We build woodworking machines, mostly from cut, bent, welded and milled steel, and buy in castings and drives. Small and mid-sized furniture shops are asking us for an automatic single-sided edge banding machine that one person can run.

1. Volume is 200 machines a year. Factory cost is at most €32,000 each.
2. It takes panels 10 to 50 mm thick, from 200 mm long and 80 mm wide. Panels up to 1,000 mm wide and 50 kg must be carried safely through.
3. It applies band of 0.4 to 3 mm from coils up to 750 mm across, and loose strips up to 10 mm thick.
4. One pass at 12 m/min leaves the edging flush all round and free of glue. Band of 2 mm and more gets edges and corners rounded to 2 mm; 10 m/min is enough when corners are rounded. Thinner band gets a bevel of up to 20° along its long edges.
5. The operator sets a new panel thickness from one place, without loose tools and with a reading.
6. It is ready to work within 15 minutes of a cold start.
7. Panels run 950 mm above the floor, to meet the shops' roller tables.
8. Overall length is at most 6.5 m. Nothing rises above 2.5 m, even with the machine open for service. Mass is at most 3,000 kg, for the usual fork-lift.
9. It connects to a 400 V three-phase 32 A socket, air at 6 bar and a 140 mm dust extraction hose.
10. It must meet ISO 19085-17. Nobody may reach a tool that is still turning. Noise at the operator is at most 85 dB(A).
11. Our press brake bends up to 4.5 m. Casting patterns and small moulds are acceptable, but no single tool may cost more than €15,000.

---

**What the panel demands**

The brief's 12 m/min is 200 mm/s. I design for 233 mm/s, or 14 m/min. The band stands 2 mm proud above and below, so a 50 mm panel needs band 54 mm high. The main loads are a 50 kg panel 1 m wide, 490 N of pressing on the edge, and 2,800 N at the band knife.

**Carrying and holding the panel**

1. **A chain track carries the panel.** Driven rollers are the alternative. To keep a 200 mm panel on two of them, their pitch can't exceed 100 mm. That means 43 driven shafts over 4.3 m, with nothing to hold the panel sideways. Instead, 136 rubber-topped pads ride on a roller chain. Two hardened C45 guides carry them, and the crown of one runs in a groove in the pads and takes side thrust.
   - A 28-tooth sprocket of 38.1 mm pitch moves 1,067 mm a turn, so it needs 13.1 rpm. The gear motor's 1,400 N·m at a 170 mm radius pulls 8.2 kN.
   - A pad tilting round the sprocket lifts its corners to √(200² + 37²) = 203.4 mm radius. The sprockets therefore sit 4 mm low, and no corner lifts the panel.
   - The edge overhangs the pads by 35 mm for the tools. An 80 mm panel still has 45 mm on them.

2. **A beam of idle wheels presses from above.** There are 51 polyurethane wheels at 84 mm pitch, so a 200 mm panel is always under at least two. The beam is a 101.6 × 203.2 × 6.35 mm tube on three columns. On two columns, 1 kN at mid-span would bend it 0.38 mm, a quarter of the tyres' 1.5 mm squeeze. On the longer of its two actual spans it bends 0.06 mm.

3. **The beam is raised by hand.** A motor lift costs more and saves little at one setting per batch. Linked shafts turn three self-locking jacks, 1 mm a turn, with a fixed ratchet and a counter. Even at the jacks' full 15 kN and 20% efficiency, the torque is 15,000 × 0.001 / (2π × 0.2) = 12 N·m, under 80 N at the grip. The upper tools hang on the beam and follow the setting.

4. **A pull-out rail supports wide panels.** Pulled out 500 mm, its rollers stand about 704 mm from the panel's edge, beyond a 1 m panel's centre of mass. They carry 490 × (500 − 75) / (704 − 75) = 331 N. At the rail's infeed end, 1,083 mm beyond a leg, that puts 428 N on this leg. With about 265 N of the rail's weight, its two 31.75 mm bars see 693 × 596 / (2 × 3,142) = 66 N/mm².

**Getting glue and band to the edge**

5. **The glue pot lies below the band.** A bath as high as the panel would stand across the band's path. The cast aluminium pot ends at 885 mm, and a helix on the glue roller's shaft lifts the melt into a heated chamber beside the roller. The groove holds π(15² − 11.1²) × 11.5 = 3,680 mm³ a turn. At 112 rpm that is 6.9 cm³/s in theory; I expect about 3. A 0.2 mm film on a 50 mm edge uses 2.3.

6. **The gluing unit swings about the feed roller.** The chain between the two rollers so keeps its length. The spring gives (44 − 32) × 6.6 = 79 N at 308 mm, or about 205 N at the glue roller's 119 mm. The roller can yield 1.5 mm to a proud edge.

7. **The coil lies behind the infeed fence.** Placed beyond the fence's end, its 920 mm carrier would bring the machine to 6.49 m, with nothing to spare. Here it is 5.82 m. An 80 mm air cylinder drives the guillotine, and a small powered roller pushes each new end forward.

8. **One driven roller and three sprung ones press the band on.** Two 25 mm cylinders give 2 × 295 N, about 490 N after friction. The small rollers stand 1 mm proud on rockers and press with about 75 N each, so they follow an uneven edge. The whole set yields 12 mm for thick strips.

**Cutting without stopping**

9. **The end saws travel with the panel.** A saw plunging straight down through the same 141 mm would take 0.43 s at 330 mm/s, while the panel moves 100 mm. On a 45° slide, 330 mm/s gives 233 mm/s along the feed, exactly the panel's speed. The panel pushes the leading saw; the trailing saw catches up with the panel's end.

10. **Trimmers, corner heads and scrapers trace the panel itself.** Rollers follow its faces and a shoe or rim follows the band, so thickness errors don't reach the cut. At 12,000 rpm, four teeth take 233 / 800 = 0.29 mm each. The trimmers tilt 25° about their cutting edge, so a bevel doesn't shift the cut. Two cloth wheels finish the edge.

11. **One slide design serves saws, heads and pressure rollers.** It has two 16 mm rods and long ball bushes, with strokes of 12, 80 or 200 mm. Eighteen per machine make 3,600 frames a year. Die casting would suit that number, but the tool limit rules it out, so frames are milled from aluminium bar.

**Frame and enclosure**

12. **The base is welded from plate.** Cast walls 15 mm thick in place of the 4.76 mm shell would add about 500 kg and take my 2,480 kg estimate to 2,980 kg, with nothing to spare. A 15.9 mm spine plate carries the track.

13. **The hood and base are 4,330 mm long,** so their long bends fit the brake. Two rear doors swing up 80° and reach 2.21 m. Guard-locking switches hold them until the tools have run down.

**How the pieces are made**

- Frame and hood: laser-cut, folded and welded. The base is stress-relieved, then its track ledge, rail beds and tool pads are machined in the welded frame, so that welding distortion doesn't reach them.
- Track guides: sawn from bright bar, milled and induction hardened.
- Tool stands: sand-cast iron. The hangers are aluminium, to spare the lift. Sand castings carry 1.2° draft and stock on machined faces.
- Tool hoods: investment-cast; a slide in the wax die forms the outlet of the saw and trimmer hoods.
- Top wheels: 10,200 a year justify a small mould.
- Rollers and their shafts: turned; the shafts' key seats and flats are milled.
- Bought: motors, spindles, jacks, rails, bushes, bearings, cylinders, valves, chains, pads, cutters, switchgear and gas struts.

**Order of assembly**

1. Weld, relieve, machine and paint the base; fit its feet.
2. Fit guides, feed motor, sprockets, chain and pads.
3. Fit the pressure rollers and gluing unit. Wire the glue motor before the pot covers it.
4. Fit lift rails, beam and jacks, then the tool units built on the bench.
5. Add the hood's walls, magazine, valves, cabinet plates and console.
6. Lay cables and air lines while the roof and doors are off.
7. Close the cabinet; add roof, doors, covers and support rail.

**Check against the brief**

- 200 a year: processes chosen for it; capacity to be tested.
- €32,000: not costed. The hand lift, shared slide, welded base and bought spindles serve it.
- Thickness 10 to 50 mm: met; the wheels' gap runs from 5 to 60 mm.
- Smallest panel: to be tested. At least two wheels and 45 mm of pad width hold it, but their grip against 490 N from the side is unproven, as are sawing and corner rounding at 200 mm.
- 1,000 mm and 50 kg: reach met; sag to be tested. The bars bend about 3 mm, and play adds to that.
- Coils of 750 mm: met; the plate is 830 mm.
- Band up to 3 mm: to be tested. The knife has only 2,800 / 54 = 52 N per mm of cut, and its edge starts 0.2 mm above the band's lower edge, so a sliver must tear. The knife must reach below the band, and cutting trials on 3 mm band must set its force. A booster for this cylinder alone, which uses more air, can raise it from 6 to 10 bar and so to 2,800 × 10 / 6 = 4,700 N; a larger cylinder has no room beside the panel.
- Strips of 10 mm: to be tested. The rollers yield 12 mm, but the guillotine's channel is 5 mm wide, so long thick strips must lie beside it, off the rollers' line. That path has to be drawn and shown to feed; failing that, the channel and the knife's 8 mm stroke must both grow past 10 mm.
- 12 m/min: met by the track at 14. Corner rounding at 10 m/min and the finished edge are to be tested.
- 2 mm rounding: cutter radius met, on strips too. The saw blades' 50 mm radius, centred 46 mm from the glue line, reaches 50 − 46 = 4 mm past it, so a strip's ends are cut flush through its whole thickness before they are rounded. The corner cutters work only the outer 1.5 + 2 = 3.5 mm; how flush the saws leave the rest of a thick strip is to be tested.
- 20° bevel: tilt met, 25°; the cut is to be tested, as each head must be set outward to bring its straight edge onto thin band.
- Thickness setting: met for the beam and upper tools. Missed at the magazine: the stop and the hold-down rod over the band's upper edge are set separately, and their lock nut and screw need tools. Both must hang from the beam on springs, so that they rise with it but yield to a higher band; their bracket has to clear the gluing unit at the thinnest panel.
- 15-minute start: to be tested. Two 800 W heaters give 1.44 MJ in that time; a litre of glue takes about 0.4 MJ, leaving the rest for metal and losses.
- 950 mm height: met; the pads' tops are at 950 mm.
- 6.5 m length: met, 5.82 m.
- 2.5 m height: met, 2.21 m with doors open.
- 3,000 kg: met. The target mass is 2,200 kg; my estimate from the pieces is 2,480 kg.
- Supply: met, with an estimated 22 A on the busiest phase. Air at 6 bar: met.
- 140 mm extraction: connection met; air speed along the duct to be tested.
- ISO 19085-17, tool run-down and 85 dB(A): to be tested.
- 4.5 m brake: met. Tool limit: tools not costed.

Other weak spots are the saws' light contact force, which depends on precise low-pressure regulators, and the moving heads' cable loops, which need inspection at tool changes. Before release, trials on the lightest panels must set the saws' pressures, and the cables' bending life must be worked out.

To the buyer: the model that follows still has the old knife, a magazine that is set by itself and no drawn path for long thick strips. All three hold up its release.

design.py (build123d, millimetres) builds the pieces and their assembly, and ends with product, the parts list, where each made piece names the folder of its shop programs. Part 1 of 11:

FILE: design.py
"""Single-sided through-feed edge banding machine.

x runs from the hood's outfeed end to the infeed, y from the hood's front face to the rear, z from the floor.
Panels travel toward -x. Frame and hood pieces are dimensioned from this datum, each unit's pieces from the unit's own.
"""
import functools
import math
from collections import defaultdict
from typing import NamedTuple

from build123d import *


ADD, CUT = Mode.ADD, Mode.SUBTRACT
UP, DOWN, FRONT, REAR, LEFT, RIGHT = (0, 0, 1), (0, 0, -1), (0, -1, 0), (0, 1, 0), (-1, 0, 0), (1, 0, 0)
HOME = Location()


def about(middle, width):
    return middle - width / 2, middle + width / 2


def onward(start, length):
    return start, start + length


def point(place, at):
    return tuple((place * Pos(*at)).position)


def way(place, direction):
    return tuple(round(a - b, 6) for a, b in zip(point(place, direction), place.position))


def datum(origin, y, z):
    return Location(Plane(origin, x_dir=Vector(y).cross(Vector(z)), z_dir=z))


def tie_place(at, along, out):
    """Where a cable is tied to a face: the cable runs along x, and z points out of the face."""
    return Location(Plane(at, x_dir=along, z_dir=out))


def polar(radius, degrees, centre=(0, 0)):
    return centre[0] + radius * math.cos(math.radians(degrees)), centre[1] + radius * math.sin(math.radians(degrees))


def oblong(u, v, radius=0):
    return [(u[0], v[0], radius), (u[1], v[0], radius), (u[1], v[1], radius), (u[0], v[1], radius)]


class Bolts(NamedTuple):
    """A pattern of screws: thread, length, clamped thickness, the way the heads face, and where they bear."""
    d: int
    length: int
    grip: float
    out: tuple
    seats: list
    head: str = "Cap"

    def at(self, *places):
        return self._replace(out=way(places[0], self.out), seats=[point(p, s) for p in places for s in self.seats])

    def places(self, depth=0):
        return [Location(Plane(Vector(s) - Vector(self.out) * depth, z_dir=self.out)) for s in self.seats]

    def threads(self):
        return [thread(self.d, a.position, b.position, False) for a, b in zip(self.places(self.grip), self.places(self.length + self.d / 2))]


def thread(d, start, end, male, pitch=None):
    return {"male": male, "d": d, "pitch": pitch or PITCH[d], "from": list(start), "to": list(end)}


# Standards and stock
PITCH = {4: 0.7, 5: 0.8, 6: 1, 8: 1.25, 10: 1.5, 12: 1.75, 16: 2}
CLEARANCE = {4: 4.5, 5: 5.5, 6: 6.6, 8: 9, 10: 11, 12: 13.5}
COUNTERBORE = {4: 8, 5: 10, 6: 11, 8: 15, 10: 18, 12: 20}
CAP_HEAD = {4: (7, 3), 5: (8.5, 4), 6: (10, 5), 8: (13, 6), 10: (16, 8), 12: (18, 10)}  # ISO 4762: head, key
BUTTON_HEAD = {4: (7.6, 2.5), 5: (9.5, 3), 6: (10.5, 4), 8: (14, 5)}  # ISO 7380: head, key
BEARINGS = {608: (8, 22, 7), 6002: (15, 32, 9), 6005: (25, 47, 12), 6206: (30, 62, 16)}
TIGHT = 0.01  # interference of bearing and bush seats
PILOT_D = 9.5  # the hole that locates a welded post
CASTING_STOCK, PAD_STOCK, DRAFT = 3.5, 2.5, 1.2  # on a sand casting's machined faces and small pads, at the parting; degrees
RELIEF_W, RELIEF_DEPTH = 4, 1.3  # at the end of a turned thread
FLAT_DEPTH = 0.8  # under a set screw
FLANGE_NUT_H, KNURLED_NUT_H = 9.4, 18.4  # M8: DIN 6927, DIN 466
BUTTON_HOLE = 22.3  # IEC 60947-5-1, size 22
SKIN, SHEET, WALL, TUBE_WALL = 1.52, 1.9, 3.04, 3
EDGE_BREAK = (0.2, 0.5)  # the cut edges of sheet that a hand meets are dressed so far, before folding and coating; not drawn
LONG_BEND, DOOR_BEND = 8, 20  # inside radii from the long brake
P5, P6, P10, P13, P16, P19 = 4.76, 6.35, 9.53, 12.7, 15.88, 19.05  # plate

# The line of work
LENGTH = 4330  # base and hood
TRACK_Z = 950  # top of the track pads
EDGE_Y = 130  # the panel's edge
PANEL_T, PANEL_MIN, PANEL_MAX = 19, 8, 60
TYRE_SQUEEZE = 1.5  # of the top wheels; the lift goes as far again past the thinnest and the thickest panel
LIFT = (PANEL_MIN - PANEL_T - TYRE_SQUEEZE, PANEL_MAX - PANEL_T + TYRE_SQUEEZE)
PANEL_X, PANEL_L, PANEL_W, PANEL_RUN = 3700, 500, 118, 4280  # a plinth strip under the beam

# Base
BASE_D, BASE_Z, BASE_FRONT_Z = 800, 140, 575
DECK_Z = 520  # under the cutting units
CABINET_X, CABINET_Z = 3130, 680
BASE_IN = BASE_D - P5
RIB_X = (680, 1350, 2157)
STAND_PAD_H = 15  # as machined
EYE_BOLT_D, BEAM_EYE_X = 12, (1000, 3320)  # tapped for lifting
LIFTING_LUGS = [Pos(x, 280, DECK_Z) for x in (1450, 3070)]  # on both sides of the base's centre of mass
SPINE_Y, SPINE_Z = onward(98, P16), (275, 890)
SPINE_X = (-460, 4700)
CHIP_SLOT_X = (1458, 2826)
ACCESS_Z, ACCESS_H = 388, 205
ACCESS_W, ACCESS_X = {"Access cover": 375, "Small access cover": 255}, {"Access cover": (1884, 3326, 3855), "Small access cover": (510,)}
ACCESS_SCREWS = {name: Bolts(6, 12, WALL, FRONT, [(x, -WALL, z) for x in about(0, wide - 30) for z in about(ACCESS_Z, ACCESS_H - 30)], "Button")
                 for name, wide in ACCESS_W.items()}
CABINET_MID, CABINET_OPENING_X, CABINET_OPENING_Z = 3710, (25, 495), (200, 620)  # one opening each side of the middle
FOOT_Y, FOOT_Z = (-95, BASE_D), 10
FOOT_SLOPE = (FOOT_Y[0], 34), (-10, BASE_Z)
END_FOOT_X, MIDDLE_FOOT_X = (48, 428), (2043, 2271)
LEVEL_INSET, LEVEL_Y = 49, (-60, 765)
LEVEL_X = (END_FOOT_X[0] + LEVEL_INSET, MIDDLE_FOOT_X[0] + LEVEL_INSET, LENGTH - END_FOOT_X[0] - LEVEL_INSET)

# Track
CHAIN_Y, CHAIN_PITCH, SPROCKET_TEETH = 55, 38.1, 28
PAD_PITCH, PAD_L, PAD_W, PAD_H = 2 * CHAIN_PITCH, 74, 80, 17
STRAIGHT_PADS, TURN_PADS = 61, SPROCKET_TEETH // 4
TRACK_R, CHAIN_R = 200, 159  # over the pads, and where the link plates ride on the sprockets
SPROCKET_DROP, CLIMB = 4, (0.5, 2.5)  # a tilting pad's edge stays under the panel; pads from a sprocket between which the chain climbs
DRIVE_X, SPROCKET_Z = -163, TRACK_Z - TRACK_R - SPROCKET_DROP
IDLER_X = DRIVE_X + STRAIGHT_PADS * PAD_PITCH
DRIVE_END, IDLER_END = (datum((x, CHAIN_Y, SPROCKET_Z), UP, FRONT) for x in (DRIVE_X, IDLER_X))
SPINE_FACE, SPINE_BACK = CHAIN_Y - SPINE_Y[0], CHAIN_Y - SPINE_Y[1]  # along the sprockets' axes
GUIDE_OFFSET, GUIDE_W, GUIDE_H = 26.5, 12.7, 38.1
LEDGE_Z, LEDGE_T, LEDGE_GROOVE = TRACK_Z - PAD_H - GUIDE_H, 25.4, 2
GUIDE_CROWN, GUIDE_LEAD = 4, (60, 2 * SPROCKET_DROP)  # the round guide's rise into the pads; length and drop of the ends
CHAIN_ROLLER_D, CARRIER_W, PAD_PEG_D, PAD_RIB_X = 19, 30, 4, (-12, 12)
PAD_GROOVE_D, PAD_GROOVE = GUIDE_W + 0.4, (-GUIDE_OFFSET, GUIDE_CROWN - GUIDE_W / 2 - 0.1)
PAD_WALL, PAD_SKIN, CLIP_L, CLIP_CATCH = 3, 3.5, 14, 2.1
DRIVE_HUB, IDLER_HUB, DRIVE_BORE, KEY_W, KEYWAY_R = (100, (-58, 55)), (84, (-20, 20)), 60, 18, 34.4
FEED_KEY_R, FEED_KEY_Z = onward(23, 11), about(-2, 110 - KEY_W)  # 127 N/mm2 on its flank at 1400 N m
FEED_FLANGE_D, FEED_SPIGOT_D, FEED_SPIGOT_H, FEED_NECK_D = 250, 180, 4, 70  # flange FF215; its spigot takes the chain's pull
SPROCKET_HOLE_D, SPROCKET_HOLES = 60, [polar(92, 60 * k) for k in range(6)]
IDLER_BORE, IDLER_LAND, IDLER_PILOT_D, TAKE_UP = 56, 8, 25, 20  # the whole take-up is worth one pad
GUIDE_SCREWS = Bolts(6, 35, LEDGE_T - LEDGE_GROOVE, DOWN, [(100 + 826 * k, 0, LEDGE_GROOVE - LEDGE_T) for k in range(6)])
ROUND_GUIDE, FLAT_GUIDE = (Pos(0, CHAIN_Y + side * GUIDE_OFFSET, LEDGE_Z) for side in (-1, 1))
FEED_SCREWS = Bolts(12, 30, P16, UP, [(*polar(107.5, 45 + 90 * k), SPINE_FACE) for k in range(4)])
HUB_SCREW = Bolts(12, 30, P6, UP, [(0, 0, DRIVE_HUB[1][1] + P6)])
SPROCKET_SCREW = Bolts(10, 30, P6, UP, [(0, 0, 20 + P6)])
IDLER_SCREWS = Bolts(10, 30, P16, DOWN, [(x, y, SPINE_BACK - P16) for x in (-32, 32) for y in (-36, 36)])
IDLER_PLATE_L, TENSION_X, TENSION_TAB = 136, onward(118, -P19), 40
TENSION_SCREW = Bolts(8, 80, TENSION_X[0] - IDLER_PLATE_L / 2, RIGHT, [(TENSION_X[0], 0, SPINE_BACK - P16 / 2)])
FEED_SPEED = 233  # mm/s, 14 m/min
COVER_Y, COVER_Z = -20, (522, 946)
COVER_POST_L = SPINE_Y[0] - COVER_Y - SHEET
COVER_X = (-390, 157, 4080, 4712)  # ends and seams
COVER_LOW_Z, COVER_HIGH_Z = 548, 850
COVER_LOW_X, COVER_HIGH_X = (136, 174, 4061, 4099), (40, 136, 174, 1475, 2775, 4061, 4099, 4290)
COVER_HIGH_SCREWS = Bolts(6, 12, SHEET, FRONT, [(x, COVER_Y, COVER_HIGH_Z) for x in COVER_HIGH_X], "Button")
COVER_LOW_SCREWS = Bolts(6, 25, -COVER_Y, FRONT, [(x, COVER_Y, COVER_LOW_Z) for x in COVER_LOW_X])
COVER_SLOT_L = 9  # the long cover's screws stand in slots, which their heads hide
GREASE_HOLES, GREASE_WAY = ((2328, 552), (4278, 552)), (166, 470)  # y of the risers, z of the way through the spine
SHELF_X, SHELF_Z = (4180, 5090), SPINE_Z[1] + P19
STRIP_Y, INFEED_STRIP_Y, FENCE_BACK = onward(SPINE_Y[0], 28), (SPINE_Y[0], EDGE_Y), EDGE_Y + 31.75
FENCE_LEAD = (SHELF_X[1] - 40, EDGE_Y), (SHELF_X[1], EDGE_Y + 6)
SLEEVE_SEAT_D, SLEEVE_SINK_D, SLEEVE_L = 9.5, 13, 17  # steel sleeves take the screws' load off the strips
INFEED_STRIP_SCREWS = Bolts(6, 35, 20, FRONT, [(x, EDGE_Y - 20, SHELF_Z + 20) for x in (4420, 5000)])
OUTFEED_STRIP_SCREWS = Bolts(6, 35, 20, UP, [(x, 108, SPINE_Z[1] + 20) for x in (-420, -40)])
FENCE_SCREWS = Bolts(8, 30, P19, DOWN, [(x, 146, SPINE_Z[1]) for x in (4380, 4710, 5040)])
OUTFEED_FENCE_SCREWS = Bolts(8, 20, P5, REAR, [(x, SPINE_Y[1] + P5, 854) for x in (-435, -340)])

# Panel support
RAIL_X, RAIL_Y, RAIL_Z, RAIL_TUBE_H = (-478, 5090), onward(-95, 41.275), (828, 936), 114.3
ROLLER_PITCH, ROLLER_D, TRACK_ROLLERS = 35, 30, 53
ROLLER_TRACK_L, ROLLER_TRACK_W = ROLLER_PITCH * TRACK_ROLLERS, 35
ROLLER_TRACKS = [Pos(RAIL_X[0] + 1 + k * (ROLLER_TRACK_L + 0.5), RAIL_Y[1] - TUBE_WALL, TRACK_Z - ROLLER_D / 2) for k in range(3)]
ROLLER_TRACK_SCREWS = Bolts(5, 10, TUBE_WALL, REAR, [(k * ROLLER_PITCH, TUBE_WALL, -18) for k in (6, 47)], "Button")
LEG_X, LEG_W, LEG_D = (323, LENGTH - 323), 101.6, 63.5
LEG_HEEL = (RAIL_Y[0] + 15, 22), (RAIL_Y[0] + LEG_D, 130)  # y, z: the tube runs down behind its shoe, its back cut away over the bars
BAR_D, BAR_Z, BAR_X, BAR_Y, BAR_L = 31.75, 48, (-31, 31), RAIL_Y[0] + TUBE_WALL, 852
SUPPORT_TRAVEL = 500
WEB_Y, WEB_WINDOW, GUSSET_X = 12, (104, 72), -63
BAR_GUIDE_Y, BAR_GUIDE_Z, BAR_GUIDE_W, BAR_BORE = (WEB_Y + P10, BAR_Y + BAR_L - SUPPORT_TRAVEL), (22, 100), 176, 32
BAR_FLANGE_Y = onward(BAR_GUIDE_Y[0], 20)
BAR_GUIDE_SCREWS = Bolts(8, 20, P10, FRONT, [(x, WEB_Y, z) for x in (-77, 77) for z in (36, 88)])
BRAKE_D, BRAKE_AT = 10, (BAR_X[0], sum(BAR_FLANGE_Y) / 2)  # a spring plunger rubs on one bar of each pair
SHOE_SCREWS = Bolts(12, 40, P19 + TUBE_WALL, FRONT, [(x, RAIL_Y[0] - P19, BAR_Z) for x in BAR_X])
BAR_STOP_SCREWS = Bolts(10, 30, P6, REAR, [(BAR_X[0], BAR_Y + BAR_L + P6, BAR_Z)])  # one stop for each leg

# Pressure beam and its lift
BEAM_X, BEAM_Y, BEAM_Z = (-65, 4387), onward(10, 101.6), onward(1056, 203.2)
BEAM_MID = sum(BEAM_Y) / 2
WHEEL_BAR_Y, WHEEL_BAR_Z = onward(BEAM_Y[0] + 37, 15.875), (BEAM_Z[0] - 63.5, BEAM_Z[0])
WHEEL_D, WHEEL_W, WHEEL_PITCH, WHEELS, WHEEL_NOTCHES = 76, 30, 84, 51, 20
AXLE_THREAD, AXLE_RELIEF, AXLE_HEX, WHEEL_BEARING = (10, 15), (10.5, 3.2), (14, 12), (32, 10)  # size and length of each
WHEEL_Z = TRACK_Z + PANEL_T + WHEEL_D / 2 - TYRE_SQUEEZE
WHEEL_X = [61 + k * WHEEL_PITCH for k in range(WHEELS)]  # all over the guides' level run
SKIRT_X, SKIRT_Z = (BEAM_X[0], 970, 2560, BEAM_X[1]), (984, 1048)
SKIRT_SCREWS = Bolts(6, 50, WHEEL_BAR_Y[0] - BEAM_Y[0], FRONT, [(x, BEAM_Y[0], 1007) for x in (5, 887, 1044, 2480, 2643, 4290)], "Button")
TONGUE_L = 220
TONGUES = [Pos(BEAM_X[0] - P6, BEAM_MID, SKIRT_Z[0]) * Rot(0, 0, 180), Pos(BEAM_X[1] + P6, BEAM_MID, SKIRT_Z[0])]
TONGUE_SCREW = Bolts(8, 20, WALL, RIGHT, [(WALL, 14, 46)], "Button")
START_BUTTONS = [datum((BEAM_X[1] + P6, BEAM_MID, z), UP, RIGHT) for z in (1156, 1093)]
STOP_BOX = datum((BEAM_X[0] - P6, 56, 1117), UP, LEFT)
STOP_BOX_SCREWS = Bolts(4, 10, 6, UP, [(-27, -31, 6), (27, 31, 6)], "Button")
NOTCH_COVERS = [Pos(WALL + 1, BEAM_MID, BEAM_Z[1]), Pos(LENGTH - WALL - 1, BEAM_MID, BEAM_Z[1]) * Rot(0, 0, 180)]
COLUMN_W = 101.6
COLUMN_X = (P6 + COLUMN_W / 2, 2387, LENGTH - P6 - COLUMN_W / 2)
COLUMNS = [Pos(x, 0, 0) for x in COLUMN_X]
BEAM_SEAT_Y = BEAM_Y[1] - 0.8  # carriages and hangers sit on faces milled after welding
CARRIAGE_Y = onward(BEAM_SEAT_Y, P19)
BED_Y = onward(CARRIAGE_Y[1] + 45, 5)  # machined, behind a size 30 rail and block
COLUMN_Y, COLUMN_TOP = onward(BED_Y[1], 50.8), 1386
HEAD_TOP = COLUMN_TOP + 18
GREASE_RISERS = [(x + side * 42, GREASE_WAY[0]) for x, side in zip(COLUMN_X, (1, -1, -1))]
PLUG_Z, PLUG_D = (1123, 1224), 30
HAND_HOLE = onward(BEAM_X[1] - 52, 40), (1072, 1178), 6  # behind the buttons: x, z, radius
BEAM_SCREWS = Bolts(12, 20, P6 + BEAM_SEAT_Y - BEAM_Y[1], FRONT, [(0, BEAM_Y[1] - P6, z) for z in PLUG_Z])
BLOCK_Z = about(1130, 120)
LIFT_RAIL_Z = onward(BLOCK_Z[0] + LIFT[0], 200)
LIFT_RAIL_SCREWS = Bolts(8, 25, 14, FRONT, [(0, BED_Y[0] - 14, LIFT_RAIL_Z[0] + 20 + 80 * k) for k in range(3)])
LIFT_BLOCK_SCREWS = Bolts(8, 20, 10, FRONT, [(x, CARRIAGE_Y[1] - 10, sum(BLOCK_Z) / 2 + z) for x in (-20, 20) for z in (-30, 30)])
WORM = (BEAM_MID + 25, HEAD_TOP + 36)  # y, z of the lift shaft
WORM_END, WORM_D, WORM_FLAT, SOCKET_L, JACK_HALF = 50, 10, 4, 18, 32
JACK_SCREWS = Bolts(8, 20, 8, UP, [(x, BEAM_MID + y, HEAD_TOP + 8) for x, y in ((-23, -27), (23, 42))])  # the beam's weight seats the jack
SPINDLE_SCREWS = Bolts(8, 20, 10, UP, [(x, BEAM_MID, BEAM_Z[1] + 10) for x in (-21, 21)])
COUNTER_SCREW = Bolts(4, 10, 6, RIGHT, [(LENGTH + 6, WORM[0], WORM[1] + 22)], "Button")
RATCHET_X, RATCHET_SOCKET = 4440, 13
CRANK_SQUARE = RATCHET_SOCKET - 0.2  # slides into the ratchet's socket

# The slide that all units share: z runs toward its cylinder or spring, y from its back toward the carriage
CARRIAGE_L, CARRIAGE_W, SLIDE_H, CHEEK, SLIDE_BED = 70, 96, 62, 22, 12
CARRIAGE_SECTION, BALL_BUSH_D = oblong(about(0, CARRIAGE_W), (SLIDE_BED + 2, SLIDE_H), 3), 28  # bush LM16
BALL_BUSH_SEAT = BALL_BUSH_D - 3 * TIGHT  # the aluminium takes most of it
SLIDE_ROD_D, SLIDE_AXIS = 16, 32
SLIDE_RODS = [(-28, SLIDE_AXIS), (28, SLIDE_AXIS)]
STROKES = {"Short": 12, "Corner": 80, "Saw": 200}
PAD_SCREWS = Bolts(6, 16, 5, REAR, [(-25, 5, 25), (25, 5, -25)])  # load to carriage
FRAME_SCREWS = Bolts(6, 16, 5, REAR, [(14.5, 5, 35), (-14.5, 5, -35)])  # slide to stand: a key goes in between the rods, with the carriage run aside
BACK_SCREWS = Bolts(6, 20, 10, FRONT, [(x, -10, z) for x, _, z in PAD_SCREWS.seats])  # crossed slides cover each other, so theirs go in from behind
CYLINDER_R, NOSE_D, PISTON_ROD_D, ROD_OUT, ROD_THREAD = 15, 22, 10, 50, 22  # ISO 6432, bore 25
ROD_ENGAGED, ROD_NUT = 16, (17, 5)  # a piston rod's thread in the carriage, and the nut that locks it: ISO 8675 M10x1.25
NOSE_CHEEK = ROD_OUT - ROD_ENGAGED  # the cylinder's cheek, whose bore takes the nut as well
SOCKET_RISE, SOCKET_OUT, CORNER_BANJO = 8, 20, 45  # of a port's push-in socket; the corner heads' rear ones are turned
PILOT_X, PILOT_OUT, REED_X, REED_L = 16, 14, (-20, -12), 20  # a pilot check's socket beside its port, and the reed switch
CROSS_H, CROSS_AXIS, CROSS_STEP_Y = 104, 72, 53  # two slides face to face, on one carriage
CROSS_HALF = [(CARRIAGE_W / 2, SLIDE_BED + 2, 3), (CARRIAGE_W / 2, CROSS_H / 2, 3), (CARRIAGE_L / 2, CROSS_H / 2, 1), (CARRIAGE_L / 2, CROSS_H - SLIDE_BED - 2, 3)]
CROSS_SECTION = CROSS_HALF + [(-x, y, radius) for x, y, radius in CROSS_HALF[::-1]]
SET_GAP, SETTING_L, SETTING_HEAD, SETTING_NUT_H = 2, 45, (36, 9), 8  # a crossed slide's setting screw: its reach inside, shank, head
SIDE_FLOAT = STROKES["Short"] - SET_GAP
SPRING_D, SPRING_POCKET, PLUG_L = 18, 20, 16
SPRING_L, SIDE_SPRING_L = SPRING_POCKET + STROKES["Short"] + CHEEK - PLUG_L, SPRING_POCKET + SIDE_FLOAT  # fitted
SLANT = math.sqrt(0.5)

# A spindle: z along its axis, 0 at the tool's front face, y toward the panel, the motor's foot on +x
CUTTER_D, SAW_D, SAW_T, SAW_TEETH = 70, 100, 2.6, 20
TRACER_LIFT = 0.5  # the panel lifts a floating head so far off its stop
REACH = CUTTER_D / 2 - TRACER_LIFT  # from the axis at rest to the panel's face
COLLAR_Z, MOTOR_Z, MOTOR_HALF = -21, -32, 33
MOTOR_SOCKET = datum((-MOTOR_HALF - 14, 0, -164), UP, LEFT)  # the mouth of its M17 socket
PLATE_X = onward(MOTOR_HALF, P13)
BRACKET_X = onward(PLATE_X[1], P13)
MOTOR_SCREWS = Bolts(6, 16, 5, RIGHT, [(MOTOR_HALF + 5, y, z) for y in (-22, 22) for z in (-50, -120)])
CUTTER_SCREW = Bolts(8, 20, 4, UP, [(0, 0, -6)], "Button")
SAW_WASHER_T, SAW_TENON_W, SAW_TENON_Z = 6, 14, (-0.3, 2)  # the flange's tenon drives the washer, so a slipping blade cannot turn the screw
SAW_SCREW = Bolts(8, 30, 10 + SAW_WASHER_T, UP, [(0, 0, SAW_WASHER_T)])
TOOL_HOOD_SCREWS = Bolts(4, 10, 4, UP, [(x, -20, MOTOR_Z + 4) for x in (-20, 20)], "Button")
DUST_D, DUST_Z, DUST_NECK = 50.8, -14, 42  # a tool hood's outlet points to -x
HOOD_WINDOW = oblong(about(0, 30), (MOTOR_Z + 4, 1), 4)
TILT_CENTRE, TILT_R, TONGUE_W, TONGUE_H = (CUTTER_D / 2, 0), 94, 12, 4  # the arc guide is centred on the cutting edge
SAW_TILT, TRIMMER_TILT = -15, 25
TONGUE_SWEEP = 28
TILT_CLAMP = Bolts(8, 25, P13, RIGHT, [(BRACKET_X[1], 0, -135)])
ECCENTRIC_D, ECCENTRIC_Z, ECCENTRIC_THROW, ECCENTRIC_HEAD = 12, -28, 0.6, 5  # swings a tracer by 1.5 each way
TRACER_PIVOT = Bolts(6, 20, P13, RIGHT, [(BRACKET_X[1] + P13, 0, -50)])
TRACER_CLAMP = Bolts(6, 25, P13 + ECCENTRIC_HEAD, RIGHT, [(BRACKET_X[1] + P13 + ECCENTRIC_HEAD, 0, ECCENTRIC_Z)])
SAW_SHOE_W, SAW_FINGERS = 25, {"trailing": 76, "leading": -98}  # a shoe's finger hangs so far under the axis, and meets the panel before the blade does
ARBOR_D, ARBOR_END, EDGE_R, LIP_W = 16, -9.5, 2, 2
ARBOR_KEY_W, ARBOR_KEY_R = 5, 10  # two keys DIN 6885 5 x 5
ARBOR_KEYWAYS = oblong(about(0, 2 * ARBOR_KEY_R + 4), about(0, ARBOR_KEY_W), 2.1)
FLUSH_W, CORNER_FLUSH_W = 12, 1.5  # a cutter's straight edge lies over the panel, its radius on the band's outer corner
OVERHANG = Pos(0, 0, FLUSH_W)  # of a trimmer's spindle and tracer
TRACER_Z, TRACER_ARM_Z = (2, 12), (13, 20)
SHOE_Y, SHOE_LEAD = onward(39.5, P5), -EDGE_R - SIDE_FLOAT - 1  # the edge shoe's ramps begin behind the thickest strip
EDGE_SHOE_SCREWS = Bolts(5, 16, P5, REAR, [(sum(BRACKET_X) / 2, SHOE_Y[1], z) for z in (-22, -40)], "Button")
KNIFE_POST, KNIFE_HEEL = (about(21, P19), about(-11.5, P19)), -18  # y and z of the post; z of the knife's back

# Units, in feed order; an upper one is the lower one turned over
SAW_Y, SAW_Z, SAW_CARRIAGE = 176, 1070, (20, -94, -92)  # the trailing saw waits above its carriage, the leading one below
SAW_TILT_CENTRE = (SAW_Y - EDGE_Y, 0)  # a saw tilts about the glue line, so its chamfer stays in the band
SAW_SOLE_X, SAW_SHOE_Z = -48, (-125, -47)
SAW_SHOE_SCREWS = Bolts(6, 20, P6, LEFT, [(SAW_SOLE_X - P6, SAW_CARRIAGE[1] + P13 / 2, z) for z in about(sum(SAW_SHOE_Z) / 2, 54)])
SAWS = [datum((2940, SAW_Y, SAW_Z + SAW_CARRIAGE[0]), FRONT, LEFT), datum((2768, SAW_Y, SAW_Z - SAW_CARRIAGE[0]), FRONT, RIGHT)]  # trailing, leading


def saw_slide(saw):
    return datum(point(saw, SAW_CARRIAGE), FRONT, (-SLANT, 0, -SLANT)) * Pos(0, -SLIDE_H, STROKES["Saw"] / 2)


TRIMMERS, CORNERS, SCRAPERS, BUFFERS = (
    [datum((lower, EDGE_Y + 0.3, TRACK_Z - REACH), UP, FRONT), datum((upper, EDGE_Y + 0.3, TRACK_Z + PANEL_T + REACH), DOWN, FRONT)]
    for lower, upper in ((1930, 2130), (1190, 1530), (700, 860), (450, 400)))
SEAT = (BRACKET_X[1] + CROSS_H, -117, -95)  # where a stand or hanger takes its unit
BUFFER_SEAT = (120, *SEAT[1:])
SEATS = {"trimmer": (TRIMMERS, SEAT), "scraper": (SCRAPERS, SEAT), "buffer": (BUFFERS, BUFFER_SEAT)}
FLOAT_SLIDE, BUFFER_PAD = datum(SEAT, LEFT, FRONT), datum(BUFFER_SEAT, LEFT, FRONT)
SIDE_SLIDE = datum((BRACKET_X[1], SEAT[1] + STROKES["Short"] / 2, SEAT[2] + STROKES["Short"] / 2 - SET_GAP), RIGHT, DOWN)
CORNER_SEAT, CORNER_PARK = (0, SEAT[1], -252), Pos(0, -25, 0)
CORNER_SLIDE = datum(CORNER_SEAT, UP, (-SLANT, -SLANT, 0))
CORNER_CROSS = CORNER_SLIDE * Pos(0, SLIDE_H, STROKES["Corner"] / 2) * Rot(0, 90, 0)
CORNER_CARRIAGE = CORNER_CROSS * Pos(0, SLIDE_H, STROKES["Corner"] / 2)
CORNER_SOLE, CORNER_SEAT_W = CORNER_PARK.inverse() * CORNER_CARRIAGE, CARRIAGE_W + 4
CORNER_SIDE = datum((MOTOR_HALF, 0, -97), RIGHT, DOWN)  # the sprung slide on the motor's foot, which holds the hood's rim on the band
CORNER_SIDE_CARRIAGE = CORNER_SIDE * Pos(0, 0, STROKES["Short"] / 2 - SET_GAP)
CORNER_CHEEK_X = onward(MOTOR_HALF + SLIDE_H, P13)
CHEEK_SCREWS = Bolts(6, 16, 5, RIGHT, [(CORNER_CHEEK_X[0] + 5, y, z) for y, z in ((-22, -78), (22, -114))])
CORNER_DUST_Z, CORNER_RIM_R, CORNER_RIM_LEAD = -32, (38, 41, 47), 4  # nothing but the tracer and its arm stands before the rim
CORNER_GATE = about(0, 10), onward(MOTOR_Z, 24)  # y, z of the pad that the hood is poured through
CORNER_TRACER_Z, CORNER_TRACER_ARM_Z = (2, 10), (10.5, 16.5)
CORNER_ARM_SCREWS = Bolts(5, 16, 8, FRONT, [(0, -MOTOR_HALF - 8, z) for z in (-62, -92)], "Button")
BUFF_D, BUFF_W, BUFF_LEAN, BUFF_AXIS, BUFF_WEAR = 150, 20, 10, 63, 8
BUFF_SPINDLE = Pos(BUFFER_SEAT[0] - P13 - BUFF_AXIS, REACH, 0) * Rot(BUFF_LEAN, 0, 0) * Pos(0, -BUFF_D / 2 - 0.2, 0)
BUFF_SHAFT_D, BUFF_SHAFT_Z, BUFF_BORE, BUFF_SET_Z, BUFF_SINK = 11, onward(-30, 23), 19, -22, 5  # IEC 63: shaft 11 x 23, feet 100 x 80
BUFF_MOTOR_SCREWS = Bolts(8, 20, P13 - BUFF_SINK, RIGHT, [(BUFF_AXIS + P13 - BUFF_SINK, y, z) for y in (-50, 50) for z in (-70, -150)], "Button")
BUFF_PLATE_SCREWS = BACK_SCREWS._replace(seats=[(x, y, abs(z)) for x, y, z in BACK_SCREWS.seats]).at(BUFFER_PAD)  # the pair beside the motor
BUFF_SCREW = Bolts(8, 20, 5, UP, [(0, 0, BUFF_W / 2 + 4)], "Button")
SOLE_T, UPRIGHT_BACK = 16, 20  # of a stand or hanger; the counterbores in its upright's back start here
STANDS = [*[Pos(saw_slide(saw).position) for saw in SAWS], Pos(point(CORNERS[0], CORNER_SEAT)),
          *[Pos(point(lower, seat)) * Rot(0, 0, -90) for (lower, _), seat in SEATS.values()]]
STAND_SCREWS = Bolts(12, 30, SOLE_T, UP, [(x, 62, SOLE_T) for x in (-40, 40)])
BEAM_BACK = EDGE_Y + 0.3 - BEAM_SEAT_Y  # the beam's seat, in an upper unit's z
HANGERS = {kind: upper * datum((*seat[:2], BEAM_BACK), RIGHT, DOWN) for kind, ((_, upper), seat) in SEATS.items()}
HANGER_SCREWS = Bolts(10, 30, SOLE_T, UP, [(x, 58, SOLE_T) for x in (-30, 30)])
HANGER_BAR_X, HANGER_BAR_Z = (185, 2050), onward(1075, 127)  # doubles the beam's wall behind the hangers
BEAM_SEATS = [HANGER_BAR_X, *[about(x, 96) for x in COLUMN_X]]
SAW_STAND, UNIT_STAND = ((122, stand.position.Z - DECK_Z - STAND_PAD_H, 125) for stand in (STANDS[0], STANDS[-1]))
UNIT_HANGER = (85, BEAM_BACK - SEAT[2], 125)  # depth of the sole, height of the seat, and how far under it the face is machined
CORNER_ARM_X, CORNER_ARM_W, SEAT_MILL_D = (-192, -170), 90, 15.875
CORNER_HANGER_SCREWS = Bolts(10, 30, SOLE_T, DOWN, [(x, SEAT[1] + y, BEAM_BACK - SOLE_T) for x in (-220, -142) for y in (-30, 30)])
FIXTURE_HOLES = [(-181, -30), (-181, -220), (-70, -262)]  # x, z; they hold the corner hanger on the mill
CORNER_HANGER_SEATS = [(-250, -110, BEAM_BACK), (-211, -250, BEAM_BACK - SOLE_T), (-110, -151, BEAM_BACK - SOLE_T), (-112, 65, CORNER_SEAT[2])]  # from x, to x, z


def foot_of(stand):
    return stand * Pos(0, 0, DECK_Z + STAND_PAD_H - stand.position.Z)


# Pressure zone
BAND_Z, STATION_TOP = TRACK_Z - 2, TRACK_Z - 5  # the band's lower edge, and the plates under its rollers
STATION_Z = onward(STATION_TOP, -P19)[::-1]
NIP_X, NIP_Y = 3575, EDGE_Y + 0.4
MAIN_ROLLER_D, SMALL_ROLLER_D, ROLLER_H = 160, 76, 68
ROLLER_LIFT, HUB_BORE, HUB_TOP, SHAFT_KEY, KEYWAY_RISE = 3, 22, 62, (6, 32), 2.8  # over the plate; the main roller's hub; keys DIN 6885
CIRCLIP_Z, CIRCLIP_GROOVE_D = onward(ROLLER_LIFT + ROLLER_H, 1.1), 14.3  # DIN 471, shaft 15
MAIN_ROLLER = Pos(NIP_X, NIP_Y + MAIN_ROLLER_D / 2, STATION_TOP)
# Each small roller stands proud on a sprung rocker, whose foot lies in a window of the plate; the panel turns it back by a degree, against 75 N
ROLLER_PROUD, ROCKER_ANGLE, ROCKER_SWING, ROCKER_PIVOT_X = 1, -35, 4, -70
ROCKER_FOOT_X, ROCKER_FOOT_H, ROCKER_BOSS_X, ROCKER_BOSS_H = (-54, 14), 18, (-81, -41), 40
ROCKER_SPRING, ROCKER_SPRING_D, ROCKER_POCKET = (-18, -ROCKER_FOOT_H / 2), 12, 15  # x, z
ROCKER_SPRING_L = ROCKER_POCKET + (ROCKER_SPRING[0] - ROCKER_SPRING_D / 2 - ROCKER_PIVOT_X) * math.tan(math.radians(ROCKER_SWING))
ROCKER_BACK = Pos(ROCKER_PIVOT_X, 0) * Rot(0, 0, ROCKER_SWING) * Pos(-ROCKER_PIVOT_X, 0)
ROCKER_THREAD = Bolts(8, 13, 0, UP, [(ROCKER_PIVOT_X, 0, 0)])
SMALL_ROLLERS = [Pos(3430 - 100 * k, NIP_Y + SMALL_ROLLER_D / 2 - ROLLER_PROUD, STATION_TOP) * Rot(0, 0, ROCKER_ANGLE) for k in range(3)]
PRESSURE_SLIDES = [datum((x, 222, STATION_Z[0] - SLIDE_H), UP, REAR) for x in (3260, 3440)]
PRESSURE_PLATE_SCREWS = PAD_SCREWS.at(*[at * Pos(0, SLIDE_H, -STROKES["Short"] / 2) * Rot(0, turn, 0) for at, turn in zip(PRESSURE_SLIDES, (0, 90))])
PRESSURE_STAND_X = (3214, 3486)
PRESSURE_STAND_SCREWS = Bolts(10, 30, SOLE_T, UP, [(x, y, CABINET_Z + SOLE_T) for x in (3240, 3460) for y in (142, 302)])
HOUSING_Z, HOUSING_R = (-148, -P19), 30  # the main roller's bearing housing, from its plate's top
HOUSING_SCREWS = Bolts(8, 20, 10, UP, [(*polar(44, 45 + 90 * k), 10 - P19) for k in range(4)])
GEAR_BORE, GEAR_MID, GEAR_SPIGOT_D, GEAR_RING_D = 18, -47, 60, 88.9  # worm box 040: keyed hollow shaft 78 long, a spigot and 4 x M6 on 75 at each side
GEAR_SHAFT_Z, GEAR_FACES = about(GEAR_MID, 78), about(GEAR_MID, 73)
GEAR_H, GEAR_SCREWS = -GEAR_SHAFT_Z[0], Bolts(6, 25, 16.5, UP, [(*polar(37.5, 45 + 90 * k), 6) for k in range(4)])
MAIN_GEAR = MAIN_ROLLER * Pos(0, 0, HOUSING_Z[0])
SHAFT_KEYS = [Pos(GEAR_BORE / 2 - 3.5, 0, HOUSING_Z[0] - 45), Pos(HUB_BORE / 2 - 3.5, 0, 25)]  # their seats
MAIN_ROLLER_SCREW = Bolts(8, 20, 4, UP, [(0, 0, ROLLER_LIFT + HUB_TOP + 4)], "Button")
STOP_BOSS = datum((0, 48, -57), UP, REAR)  # on the housing; a rod and its nut set the rollers off for the band's thickness
STOP_ROD_D, STOP_ROD_L, STOP_ROD_ENDS, STOP_NUT = 12.7, 256, (14, 42), 226  # the threads at its ends; the nut's face, from the boss
STOP_ROD = MAIN_ROLLER * STOP_BOSS

# Magazine and gluing: x runs from the nip back along the band, y across it to the rear
BAND_ANGLE = 12
MAGAZINE = Pos(NIP_X, EDGE_Y + 2, 0) * Rot(0, 0, BAND_ANGLE)
GLUE_ROLLER, GLUE_ROLLER_D = (287.9, -42.4), 40
SWING_Z = onward(CABINET_Z + P6, P13)  # the plate that carries the gluing unit
GLUE_AT = point(MAGAZINE, (*GLUE_ROLLER, SWING_Z[1]))
GLUE_GEAR = datum(GLUE_AT, RIGHT, DOWN)
CHAIN_WHEEL_Z, CHAIN_WHEEL_R, CHAIN_WHEEL_TEETH, CHAIN_LINKS = GLUE_AT[2] + GEAR_H, 24.5, 15, 40  # chain 06B
CHAIN_PITCH_R, CHAIN_TEETH_Z = 9.525 / 2 / math.sin(math.pi / CHAIN_WHEEL_TEETH), onward(9, 5.3)
PUSHER_X, PUSHER_STROKE, PUSHER_PLATE_END = 172, 160, 345
FEED_ROLLER, FEED_ROLLER_D, PINCH_ROLLER_D = (PUSHER_X, -15), GLUE_ROLLER_D, 36  # at 112 rpm the feed and glue rollers keep pace with the track
PINCH_ROLLER = (PUSHER_X, FEED_ROLLER[1] + (FEED_ROLLER_D + PINCH_ROLLER_D) / 2)
PUSHER_BLOCK_W, PUSHER_BLOCK_Y, PUSHER_NOSE_Y, PUSHER_Z, FORK_THROAT, FORK_Y = 44.45, (235, 340), 310, 990, 43, 63
GUIDE_BUSH = (20, 60)  # diameter and length
PUSHER_RODS = [(PUSHER_X, PUSHER_Z + z) for z in (-27, 27)]
PUSHER_POSTS, TABLE_POSTS = [(144, 100), (210, 205)], [(520, 110), (690, 110)]
PUSHER_PLATE_SCREWS = Bolts(10, 30, 8, UP, [(*at, STATION_Z[0] + 8) for at in PUSHER_POSTS])
PUSHER_BLOCK_SCREWS = Bolts(6, 35, P19, DOWN, [(PUSHER_X + x, y, STATION_Z[0]) for x, y in ((-15, 255), (15, 320))])
TABLE_X, TABLE_STEP_X, TABLE_W, TABLE_WALL_Z = (197, 760), 410, (165, 190), 1020
TABLE_SCREWS = Bolts(10, 30, 7, UP, [(*at, STATION_Z[0] + 7) for at in TABLE_POSTS])
BAND_GUIDE, BAND_STOP, BAND_GUIDE_TOP, BAND_STOP_Z = (141, 24), (213, 24), 1051, BAND_Z + 23
HOLD_DOWN, HOLD_DOWN_ROD = (241, 976), (9.525, 228, 42, 15)  # x, z; diameter, reach, rise, bend
HOLD_DOWN_SCREW = Bolts(6, 12, WALL, FRONT, [(HOLD_DOWN[0], -WALL, HOLD_DOWN[1])], "Button")
ANVIL_Y, ANVIL_FOOT = onward(8, P5), BAND_Z - WALL - 5  # it stands behind the band, in a groove of the bearer
KNIFE_X, KNIFE_Z, KNIFE_STROKE = TABLE_POSTS[0][0], BAND_Z + 40, 8
KNIFE_FRAME_W, KNIFE_FRAME_Y = 101.6, (ANVIL_Y[0] - 34.925, ANVIL_Y[0])
BAND_CHANNEL = onward(ANVIL_Y[0], -5), onward(BAND_Z - 0.5, 68)  # y, z
BLADE_H, BLADE_L, BLADE_ANGLE, EDGE_Z, KNIFE_L, KNIFE_T = 79.6, 9, 30, 5.5, 23, 21
ANVIL_SCREWS = Bolts(6, 16, P5, REAR, [(KNIFE_X + x, ANVIL_Y[1], KNIFE_Z + 42) for x in (-22, 22)])
KNIFE_FRAME_SCREWS = Bolts(8, 30, BAND_Z - WALL - STATION_Z[0], DOWN, [(KNIFE_X + x, -12, STATION_Z[0]) for x in (-21, 21)])
KNIFE_CYLINDER_SCREWS = Bolts(8, 20, 8, FRONT, [(KNIFE_X + x, KNIFE_FRAME_Y[0] - 8, KNIFE_Z + z) for x in (-36, 36) for z in (-36, 36)])  # ISO 21287, bore 80
# The pre-feed grips the band between coil and knife, and after each cut pushes its new end on to the feed roller
PREFEED_X, PREFEED_NIP, PREFEED_D, PREFEED_PINCH_D = 620, 7, 32, 44
PREFEED = Pos(PREFEED_X, PREFEED_NIP + PREFEED_D / 2, BAND_Z - WALL)
PREFEED_SPIGOT_D, PREFEED_SHAFT_D, PREFEED_SHAFT_L, PREFEED_Z, PREFEED_SET_Z = 26, 10, 26, (5.5, 70), 16  # planetary 40
PREFEED_SCREWS = Bolts(4, 10, WALL, UP, [(*polar(17, 45 + 180 * k), WALL) for k in range(2)], "Button")
PREFEED_PINCH = (PREFEED_X, PREFEED_NIP - PREFEED_PINCH_D / 2)
PINCH_PIVOT, PINCH_PIVOT_D, PINCH_TAIL, PINCH_OPEN = (TABLE_POSTS[1][0], -17), 10, (758, 39.8), 3.7  # the tail's end and height; degrees
PINCH_ARM_Y, PINCH_ARM_Z = about(PINCH_PIVOT[1], P19), onward(BAND_Z - WALL, 86)
PINCH_SPRING, PINCH_SPRING_Y = (744, PINCH_ARM_Z[0] + 20), (-WALL - 18, -WALL)  # x, z; its seats. It pinches with 80 N
PINCH_THREAD = Bolts(8, 13, 0, UP, [(KNIFE_X, PINCH_PIVOT[1], PINCH_ARM_Z[0])])
POT_X, POT_Y, POT_NOSE, POT_Z, POT_WALL, POT_FLOOR = (240, 400), (60, 215), (255, 335, -70), (815, 885), 7, 22
POT_PARTING, POT_SILL = onward(POT_Z[0] + POT_FLOOR, 8)  # the sill is the raised floor round the roller
LUG_X, LUG_Y, LUG_W = about(sum(POT_X) / 2, 190), 73, 26
POT_SCREWS = Bolts(8, 30, 18, UP, [(x, LUG_Y, POT_Z[0] + 18) for x in LUG_X])
INGATE_X, INGATE_FACE = about(305, 30), POT_NOSE[2] - 2  # the pad that the pot is poured through
JOURNAL_R, BUSH_D, BUSH_L, SEAL_D = GEAR_BORE / 2 - 0.02, 25, 16, 28
RISER_SEAT_D, RISER_NECK_D, RISER_INLET_D, HOT_TIGHT = 36, 33.5, 16, 0.06  # at 200 C the pot outgrows its bronze bush by 0.02
# The heated chamber stands round the roller's whole height, open only toward the panel. The helix pumps 3 cm3/s into its channel;
# what the gate does not let through runs back by the overflow. Its datum is the roller's axis, square to the machine
CHAMBER = Pos(*GLUE_ROLLER, 0) * Rot(0, 0, -BAND_ANGLE)
CHAMBER_X, CHAMBER_Y, CHAMBER_Z, CHAMBER_BORE, RISER_TOP = onward(-29, 66.675), onward(-18.5, 47.625), (925, 1020), 41.2, 934
GLUE_COLLAR_D, GLUE_COLLAR_Z = RISER_NECK_D - 0.5, (STATION_TOP - 5, STATION_TOP - 1)  # it runs in the chamber's sill, so the melt can leave only by the channel
CHAMBER_SILL = GLUE_COLLAR_Z[1] - 0.3
MELT_CHANNEL, MELT_CHANNEL_D, OVERFLOW_Z, OVERFLOW_D, CHAMBER_GATE_D = (-3, 18.5), 15, 1010, 10, 11.5
CHAMBER_HEATER, CHAMBER_HEATER_D, CHAMBER_HEATER_L, CHAMBER_SET_Z = (27, -3), 6.5, 60, 990
HELIX_R, HELIX_W, HELIX_LEAD, HELIX_TURNS, HELIX_START = (11.1, 15), 11.5, 16, 5, POT_SILL + 4  # left-handed

FLIGHT_Z = about(HELIX_START + HELIX_TURNS * HELIX_LEAD / 2, 61)  # the flight between the necks, both its ends on the key's side
NECK_R, HELIX_NECKS = 11, ((HELIX_START - 7, FLIGHT_Z[0]), (FLIGHT_Z[1], GLUE_COLLAR_Z[0]))  # where it runs out
BLUNT_D, BLUNT_FLOOR = 11.113, 10.5  # both ends of the flight are milled back to a blunt start, 1.7 thick
KNURL_H, SHAFT_COLLAR_Z = 70, STATION_Z[0] - 12.2
GLUE_FLAT, FEED_FLAT = (750, CHAIN_WHEEL_Z + 9), onward(CHAIN_WHEEL_Z, 9)  # the glue roller's runs out at its foot
GLUE_KEY = Pos(GEAR_BORE / 2 - 3.5, 0, CHAIN_WHEEL_Z - 6)  # drives from the quill to the roller and its chain wheel
GATE, GATE_D, GATE_PIN_D, GATE_FOOT = polar(GLUE_ROLLER_D / 2 + 5.7, 129, GLUE_ROLLER), 11.112, 8, POT_Z[0] + 8
GATE_BORE, GATE_FLAT, GATE_FLAT_Z, GATE_TOP_FLAT = 11.2, 3.5, (STATION_TOP - 2, STATION_TOP + KNURL_H + 2), 14
GATE_Z, GATE_LEVER, GATE_STROKE, CLEVIS_OUT = 1070, 28, 10, 68
GATE_RAM, GATE_RAM_W, GATE_RAM_L = datum((GATE[0] + CLEVIS_OUT, GATE[1] - GATE_LEVER, GATE_Z), REAR, RIGHT), 45, 94 + GATE_STROKE  # ISO 15552, bore 32
GATE_RAM_SCREWS = Bolts(6, 16, WALL, DOWN, [(x, y, -WALL) for x in about(0, 32.5) for y in about(0, 32.5)])
TABLE_LIP_X, TABLE_LIP_W, TABLE_LIP_Z = (285, 465), 16, TABLE_WALL_Z + 7
GATE_POST, GATE_POST_Z, GATE_POST_STUD, GATE_POST_SEAT_D = (316.5, -29), (POT_SILL - 2, TABLE_LIP_Z + 3), 15, 20
GATE_POST_D = 14  # where it steadies the chamber
GATE_BRACKET_SCREW = Bolts(8, 20, WALL, UP, [(*GATE_POST, GATE_POST_Z[1] + WALL)], "Button")
HEATERS, HEATER_D, HEATER_L = [(x, POT_Z[0] + POT_FLOOR / 2) for x in (292, 348)], 12.5, 130
HEATER_CLAMP_Y, HEATER_CAP = POT_Y[1] - 20, 6  # the leads leave a ceramic cap
HEATER_BOX, HEATER_BOX_SCREWS = datum((sum(POT_X) / 2, POT_Y[1] - 2.5, POT_Z[0] + 3), UP, REAR), Bolts(4, 10, 4, UP, [(x, 8, 4) for x in (-52, 52)], "Button")
CUT_OUT, POT_EARTH = HEATER_BOX * Pos(-13, 5.5, 0), HEATER_BOX * Pos(15.5, 8, 0) * Rot(0, 0, -30)  # both inside the box
POT_HANDLE, POT_HANDLE_SCREWS = datum((sum(POT_X) / 2, POT_Y[1] + 9, POT_PARTING + 12), UP, REAR), Bolts(6, 16, 7, UP, [(x, 0, 7) for x in about(0, 100)])
CONDUIT_D, CONDUIT_BORE = 21.2, 17  # corrugated, size 17
CONDUIT_GLAND, CONDUIT_SEAT = 27, 14  # its gland's hexagon, and the seat over the gland's foot
CONDUIT_WAY = [(3872, 600, 797), (3955, 672, 755)]
LEAD_GLAND, LEAD_D = datum((-62.5, -4, 17), REAR, LEFT), 6  # in the box's side, for the chamber heater's lead in its metal hose of this bore
LID_Z, GUARD_TOP = onward(POT_Z[1], 15), 924
LID_KNOB = (sum(POT_X) / 2, sum(LID_Z) / 2)
GUARD_SCREWS = Bolts(5, 10, SKIN, UP, [(x, y, GUARD_TOP) for x, y in ((272, 170), (320, 202), (368, 170))], "Button")
GUARD_HOLE, GUARD_PITCH = 11, 16
SPLASH_X, SPLASH_Z = (3697, 3990), (TRACK_Z + PANEL_T + 6, BEAM_Z[0] + 22)
SPLASH_SCREWS = Bolts(5, 10, SKIN, REAR, [(x, BEAM_Y[1] + SKIN, BEAM_Z[0] + 15) for x in (3830, 3970)], "Button")
ARM_X, ARM_Y, ARM_Z = (660, 1610), (0, 50.8), onward(780, 101.6)
ARM_POST, ARM_POST_W, ARM_FOOT_X, ARM_FOOT_Z = (705, sum(ARM_Y) / 2), 101.6, (650, 795), onward(ARM_Z[0] - P19, P19)
ARM_SCREWS = Bolts(12, 40, P19, UP, [(x, y, ARM_Z[0]) for x in about(ARM_POST[0], 76) for y in about(ARM_POST[1], 80)])
COIL, COIL_D, COIL_Z = (1387, 259), 830, 955
SPIDER_Z, GUIDE_R = onward(ARM_Z[1], P10), 445
HUB_Z = (905, COIL_Z - P5)
GUIDE_POSTS = [Pos(*polar(GUIDE_R, 90 * k, COIL), SPIDER_Z[1]) for k in range(4)]
GUIDE_POST_H, GUIDE_ROLLER_H = 84, 20
GUIDE_ROLLER_SCREW = Bolts(6, 16, 0, UP, [(0, 0, GUIDE_POST_H + GUIDE_ROLLER_H + 0.4)])

# The gluing unit swings about the feed roller, so that their chain keeps its length; its datum lies on that axis, square to the machine.
# A spring holds it against a stop nut, with 200 N at the glue roller, which yields 1.5 to a proud edge.
SWING, SWING_BACK = Pos(point(MAGAZINE, (*FEED_ROLLER, 0))), 0.75  # degrees
GEAR_ON_SWING = SWING.inverse() * GLUE_GEAR
PIVOT_D, PIVOT_SEAT_D, PIVOT_THROW, PIVOT_EDGE = 18, 28, 1.5, -26  # half a turn of the eccentric bush takes up 6 of chain
PIVOT_THREAD, PIVOT_RELIEF, PIVOT_TOP = 12, 2, CHAIN_WHEEL_Z - 2
SWING_FRONT, SWING_EDGES = -37, [(185, -3), (175, 62)]  # radius and angle at which the plate's rim runs in a guide
SWING_GUIDE_D, SWING_GUIDE_NECK, SWING_GUIDE_H, SWING_PLAY, SWING_IN = 31.75, 14, 25, 0.2, 27  # the plate slides so far into its front guide
SWING_GUIDE_SCREWS = Bolts(6, 35, SWING_GUIDE_H, UP, [(*polar(r + 11, angle), CABINET_Z + SWING_GUIDE_H) for r, angle in SWING_EDGES])
REST_X, REST_Y, REST_TAB = (LUG_X[0] - LUG_W / 2, 458), about(LUG_Y, P19), about(sum(POT_X) / 2, 60)
CRADLE_Y, CRADLE_Z = (LUG_Y + LUG_W / 2 + 2, 140), (POT_Z[0] - 4, 875)
SPRING_PLATE_Y = onward(REST_Y[1], P10)
SPRING_PLATE_SCREWS = Bolts(8, 25, P10, REAR, [(x, SPRING_PLATE_Y[1], 800) for x in (428, 448)])
SPRING_STUD, STUD_POST_D, STUD_POST_Y, STUD_L, UNIT_SPRING_L = (480, 790), 25.4, 55, 100, 32  # x, z; the spring as fitted
CHAIN_GUARD_X, CHAIN_GUARD_Y, CHAIN_GUARD_Z = (-33, 156), (-32, 36), (GLUE_AT[2] + GEAR_H, 819)  # inside
CHAIN_GUARD_SCREWS = Bolts(6, 12, SHEET, DOWN, [(53, y, -GEAR_H - SHEET) for y in (-20, 20)], "Button")  # on the gearbox

# Hood
HOOD_Z, HOOD_D = (1243, 1770), 835
ROOF_Z, ROOF_Y = HOOD_Z[1] - SHEET, (6, 380)
ROOF_SEAT = [(ROOF_Y[1] - 8, ROOF_Z - WALL), (ROOF_Y[1] - 8, ROOF_Z - 42), (ROOF_Y[1] + 2, ROOF_Z - 42), (ROOF_Y[1] + 2, ROOF_Z)]  # on all three walls
ROOF_TAB_Y = (280, 335)  # ties the partition to the roof against the struts' thrust
ROOF_SCREW = Bolts(6, 12, WALL, UP, [(CABINET_X + 23, sum(ROOF_TAB_Y) / 2, ROOF_Z)], "Button")
NOTCH_Z, PASSAGE = 1331, (165, 1035)  # the end walls clear the beam, and the panel up to this y and z
DOOR_PATH = [(392, ROOF_Z - SKIN), (760, ROOF_Z - SKIN), (HOOD_D, 1692), (HOOD_D, 1120), (BASE_D, 1000), (BASE_D, CABINET_Z - 20)]  # inner face
FLANGE, FLANGE_SCREW = 38, 23
SHIELD_X, SHIELD_Y, SHIELD_Z, SHIELD_SLANT = (CABINET_X + WALL, 3250), (BEAM_Y[1] + 4, 380), (PASSAGE[1] + 2, 1300), 55
SHIELD_COVER, SHIELD_OPENING = ((119, 373), (1095, 1175)), ((150, 342), (1105, 1165))  # y, z
SHIELD_SCREWS, SHIELD_PILOT_D = [(y, 1112) for y in (130, 362)], 3.3
WALL_FOOT_SCREWS = Bolts(6, 12, WALL, UP, [(FLANGE_SCREW, y, WALL) for y in (400, 750)], "Button")
FRONT_SCREWS = Bolts(8, 20, SHEET, FRONT, [(x, 0, z) for x in (FLANGE_SCREW, LENGTH - FLANGE_SCREW) for z in (1362, 1571, 1729)], "Button")
OUTFEED_HEAD_SCREW = Bolts(8, 20, WALL, LEFT, [(0, 148, (COLUMN_TOP + HEAD_TOP) / 2)], "Button")
INFEED_HEAD_SCREW = Bolts(8, 20, WALL, RIGHT, [(LENGTH, 148, (COLUMN_TOP + HEAD_TOP) / 2)], "Button")
DUCT_CAP_Y, DUCT_Z = (20, 275), 1509
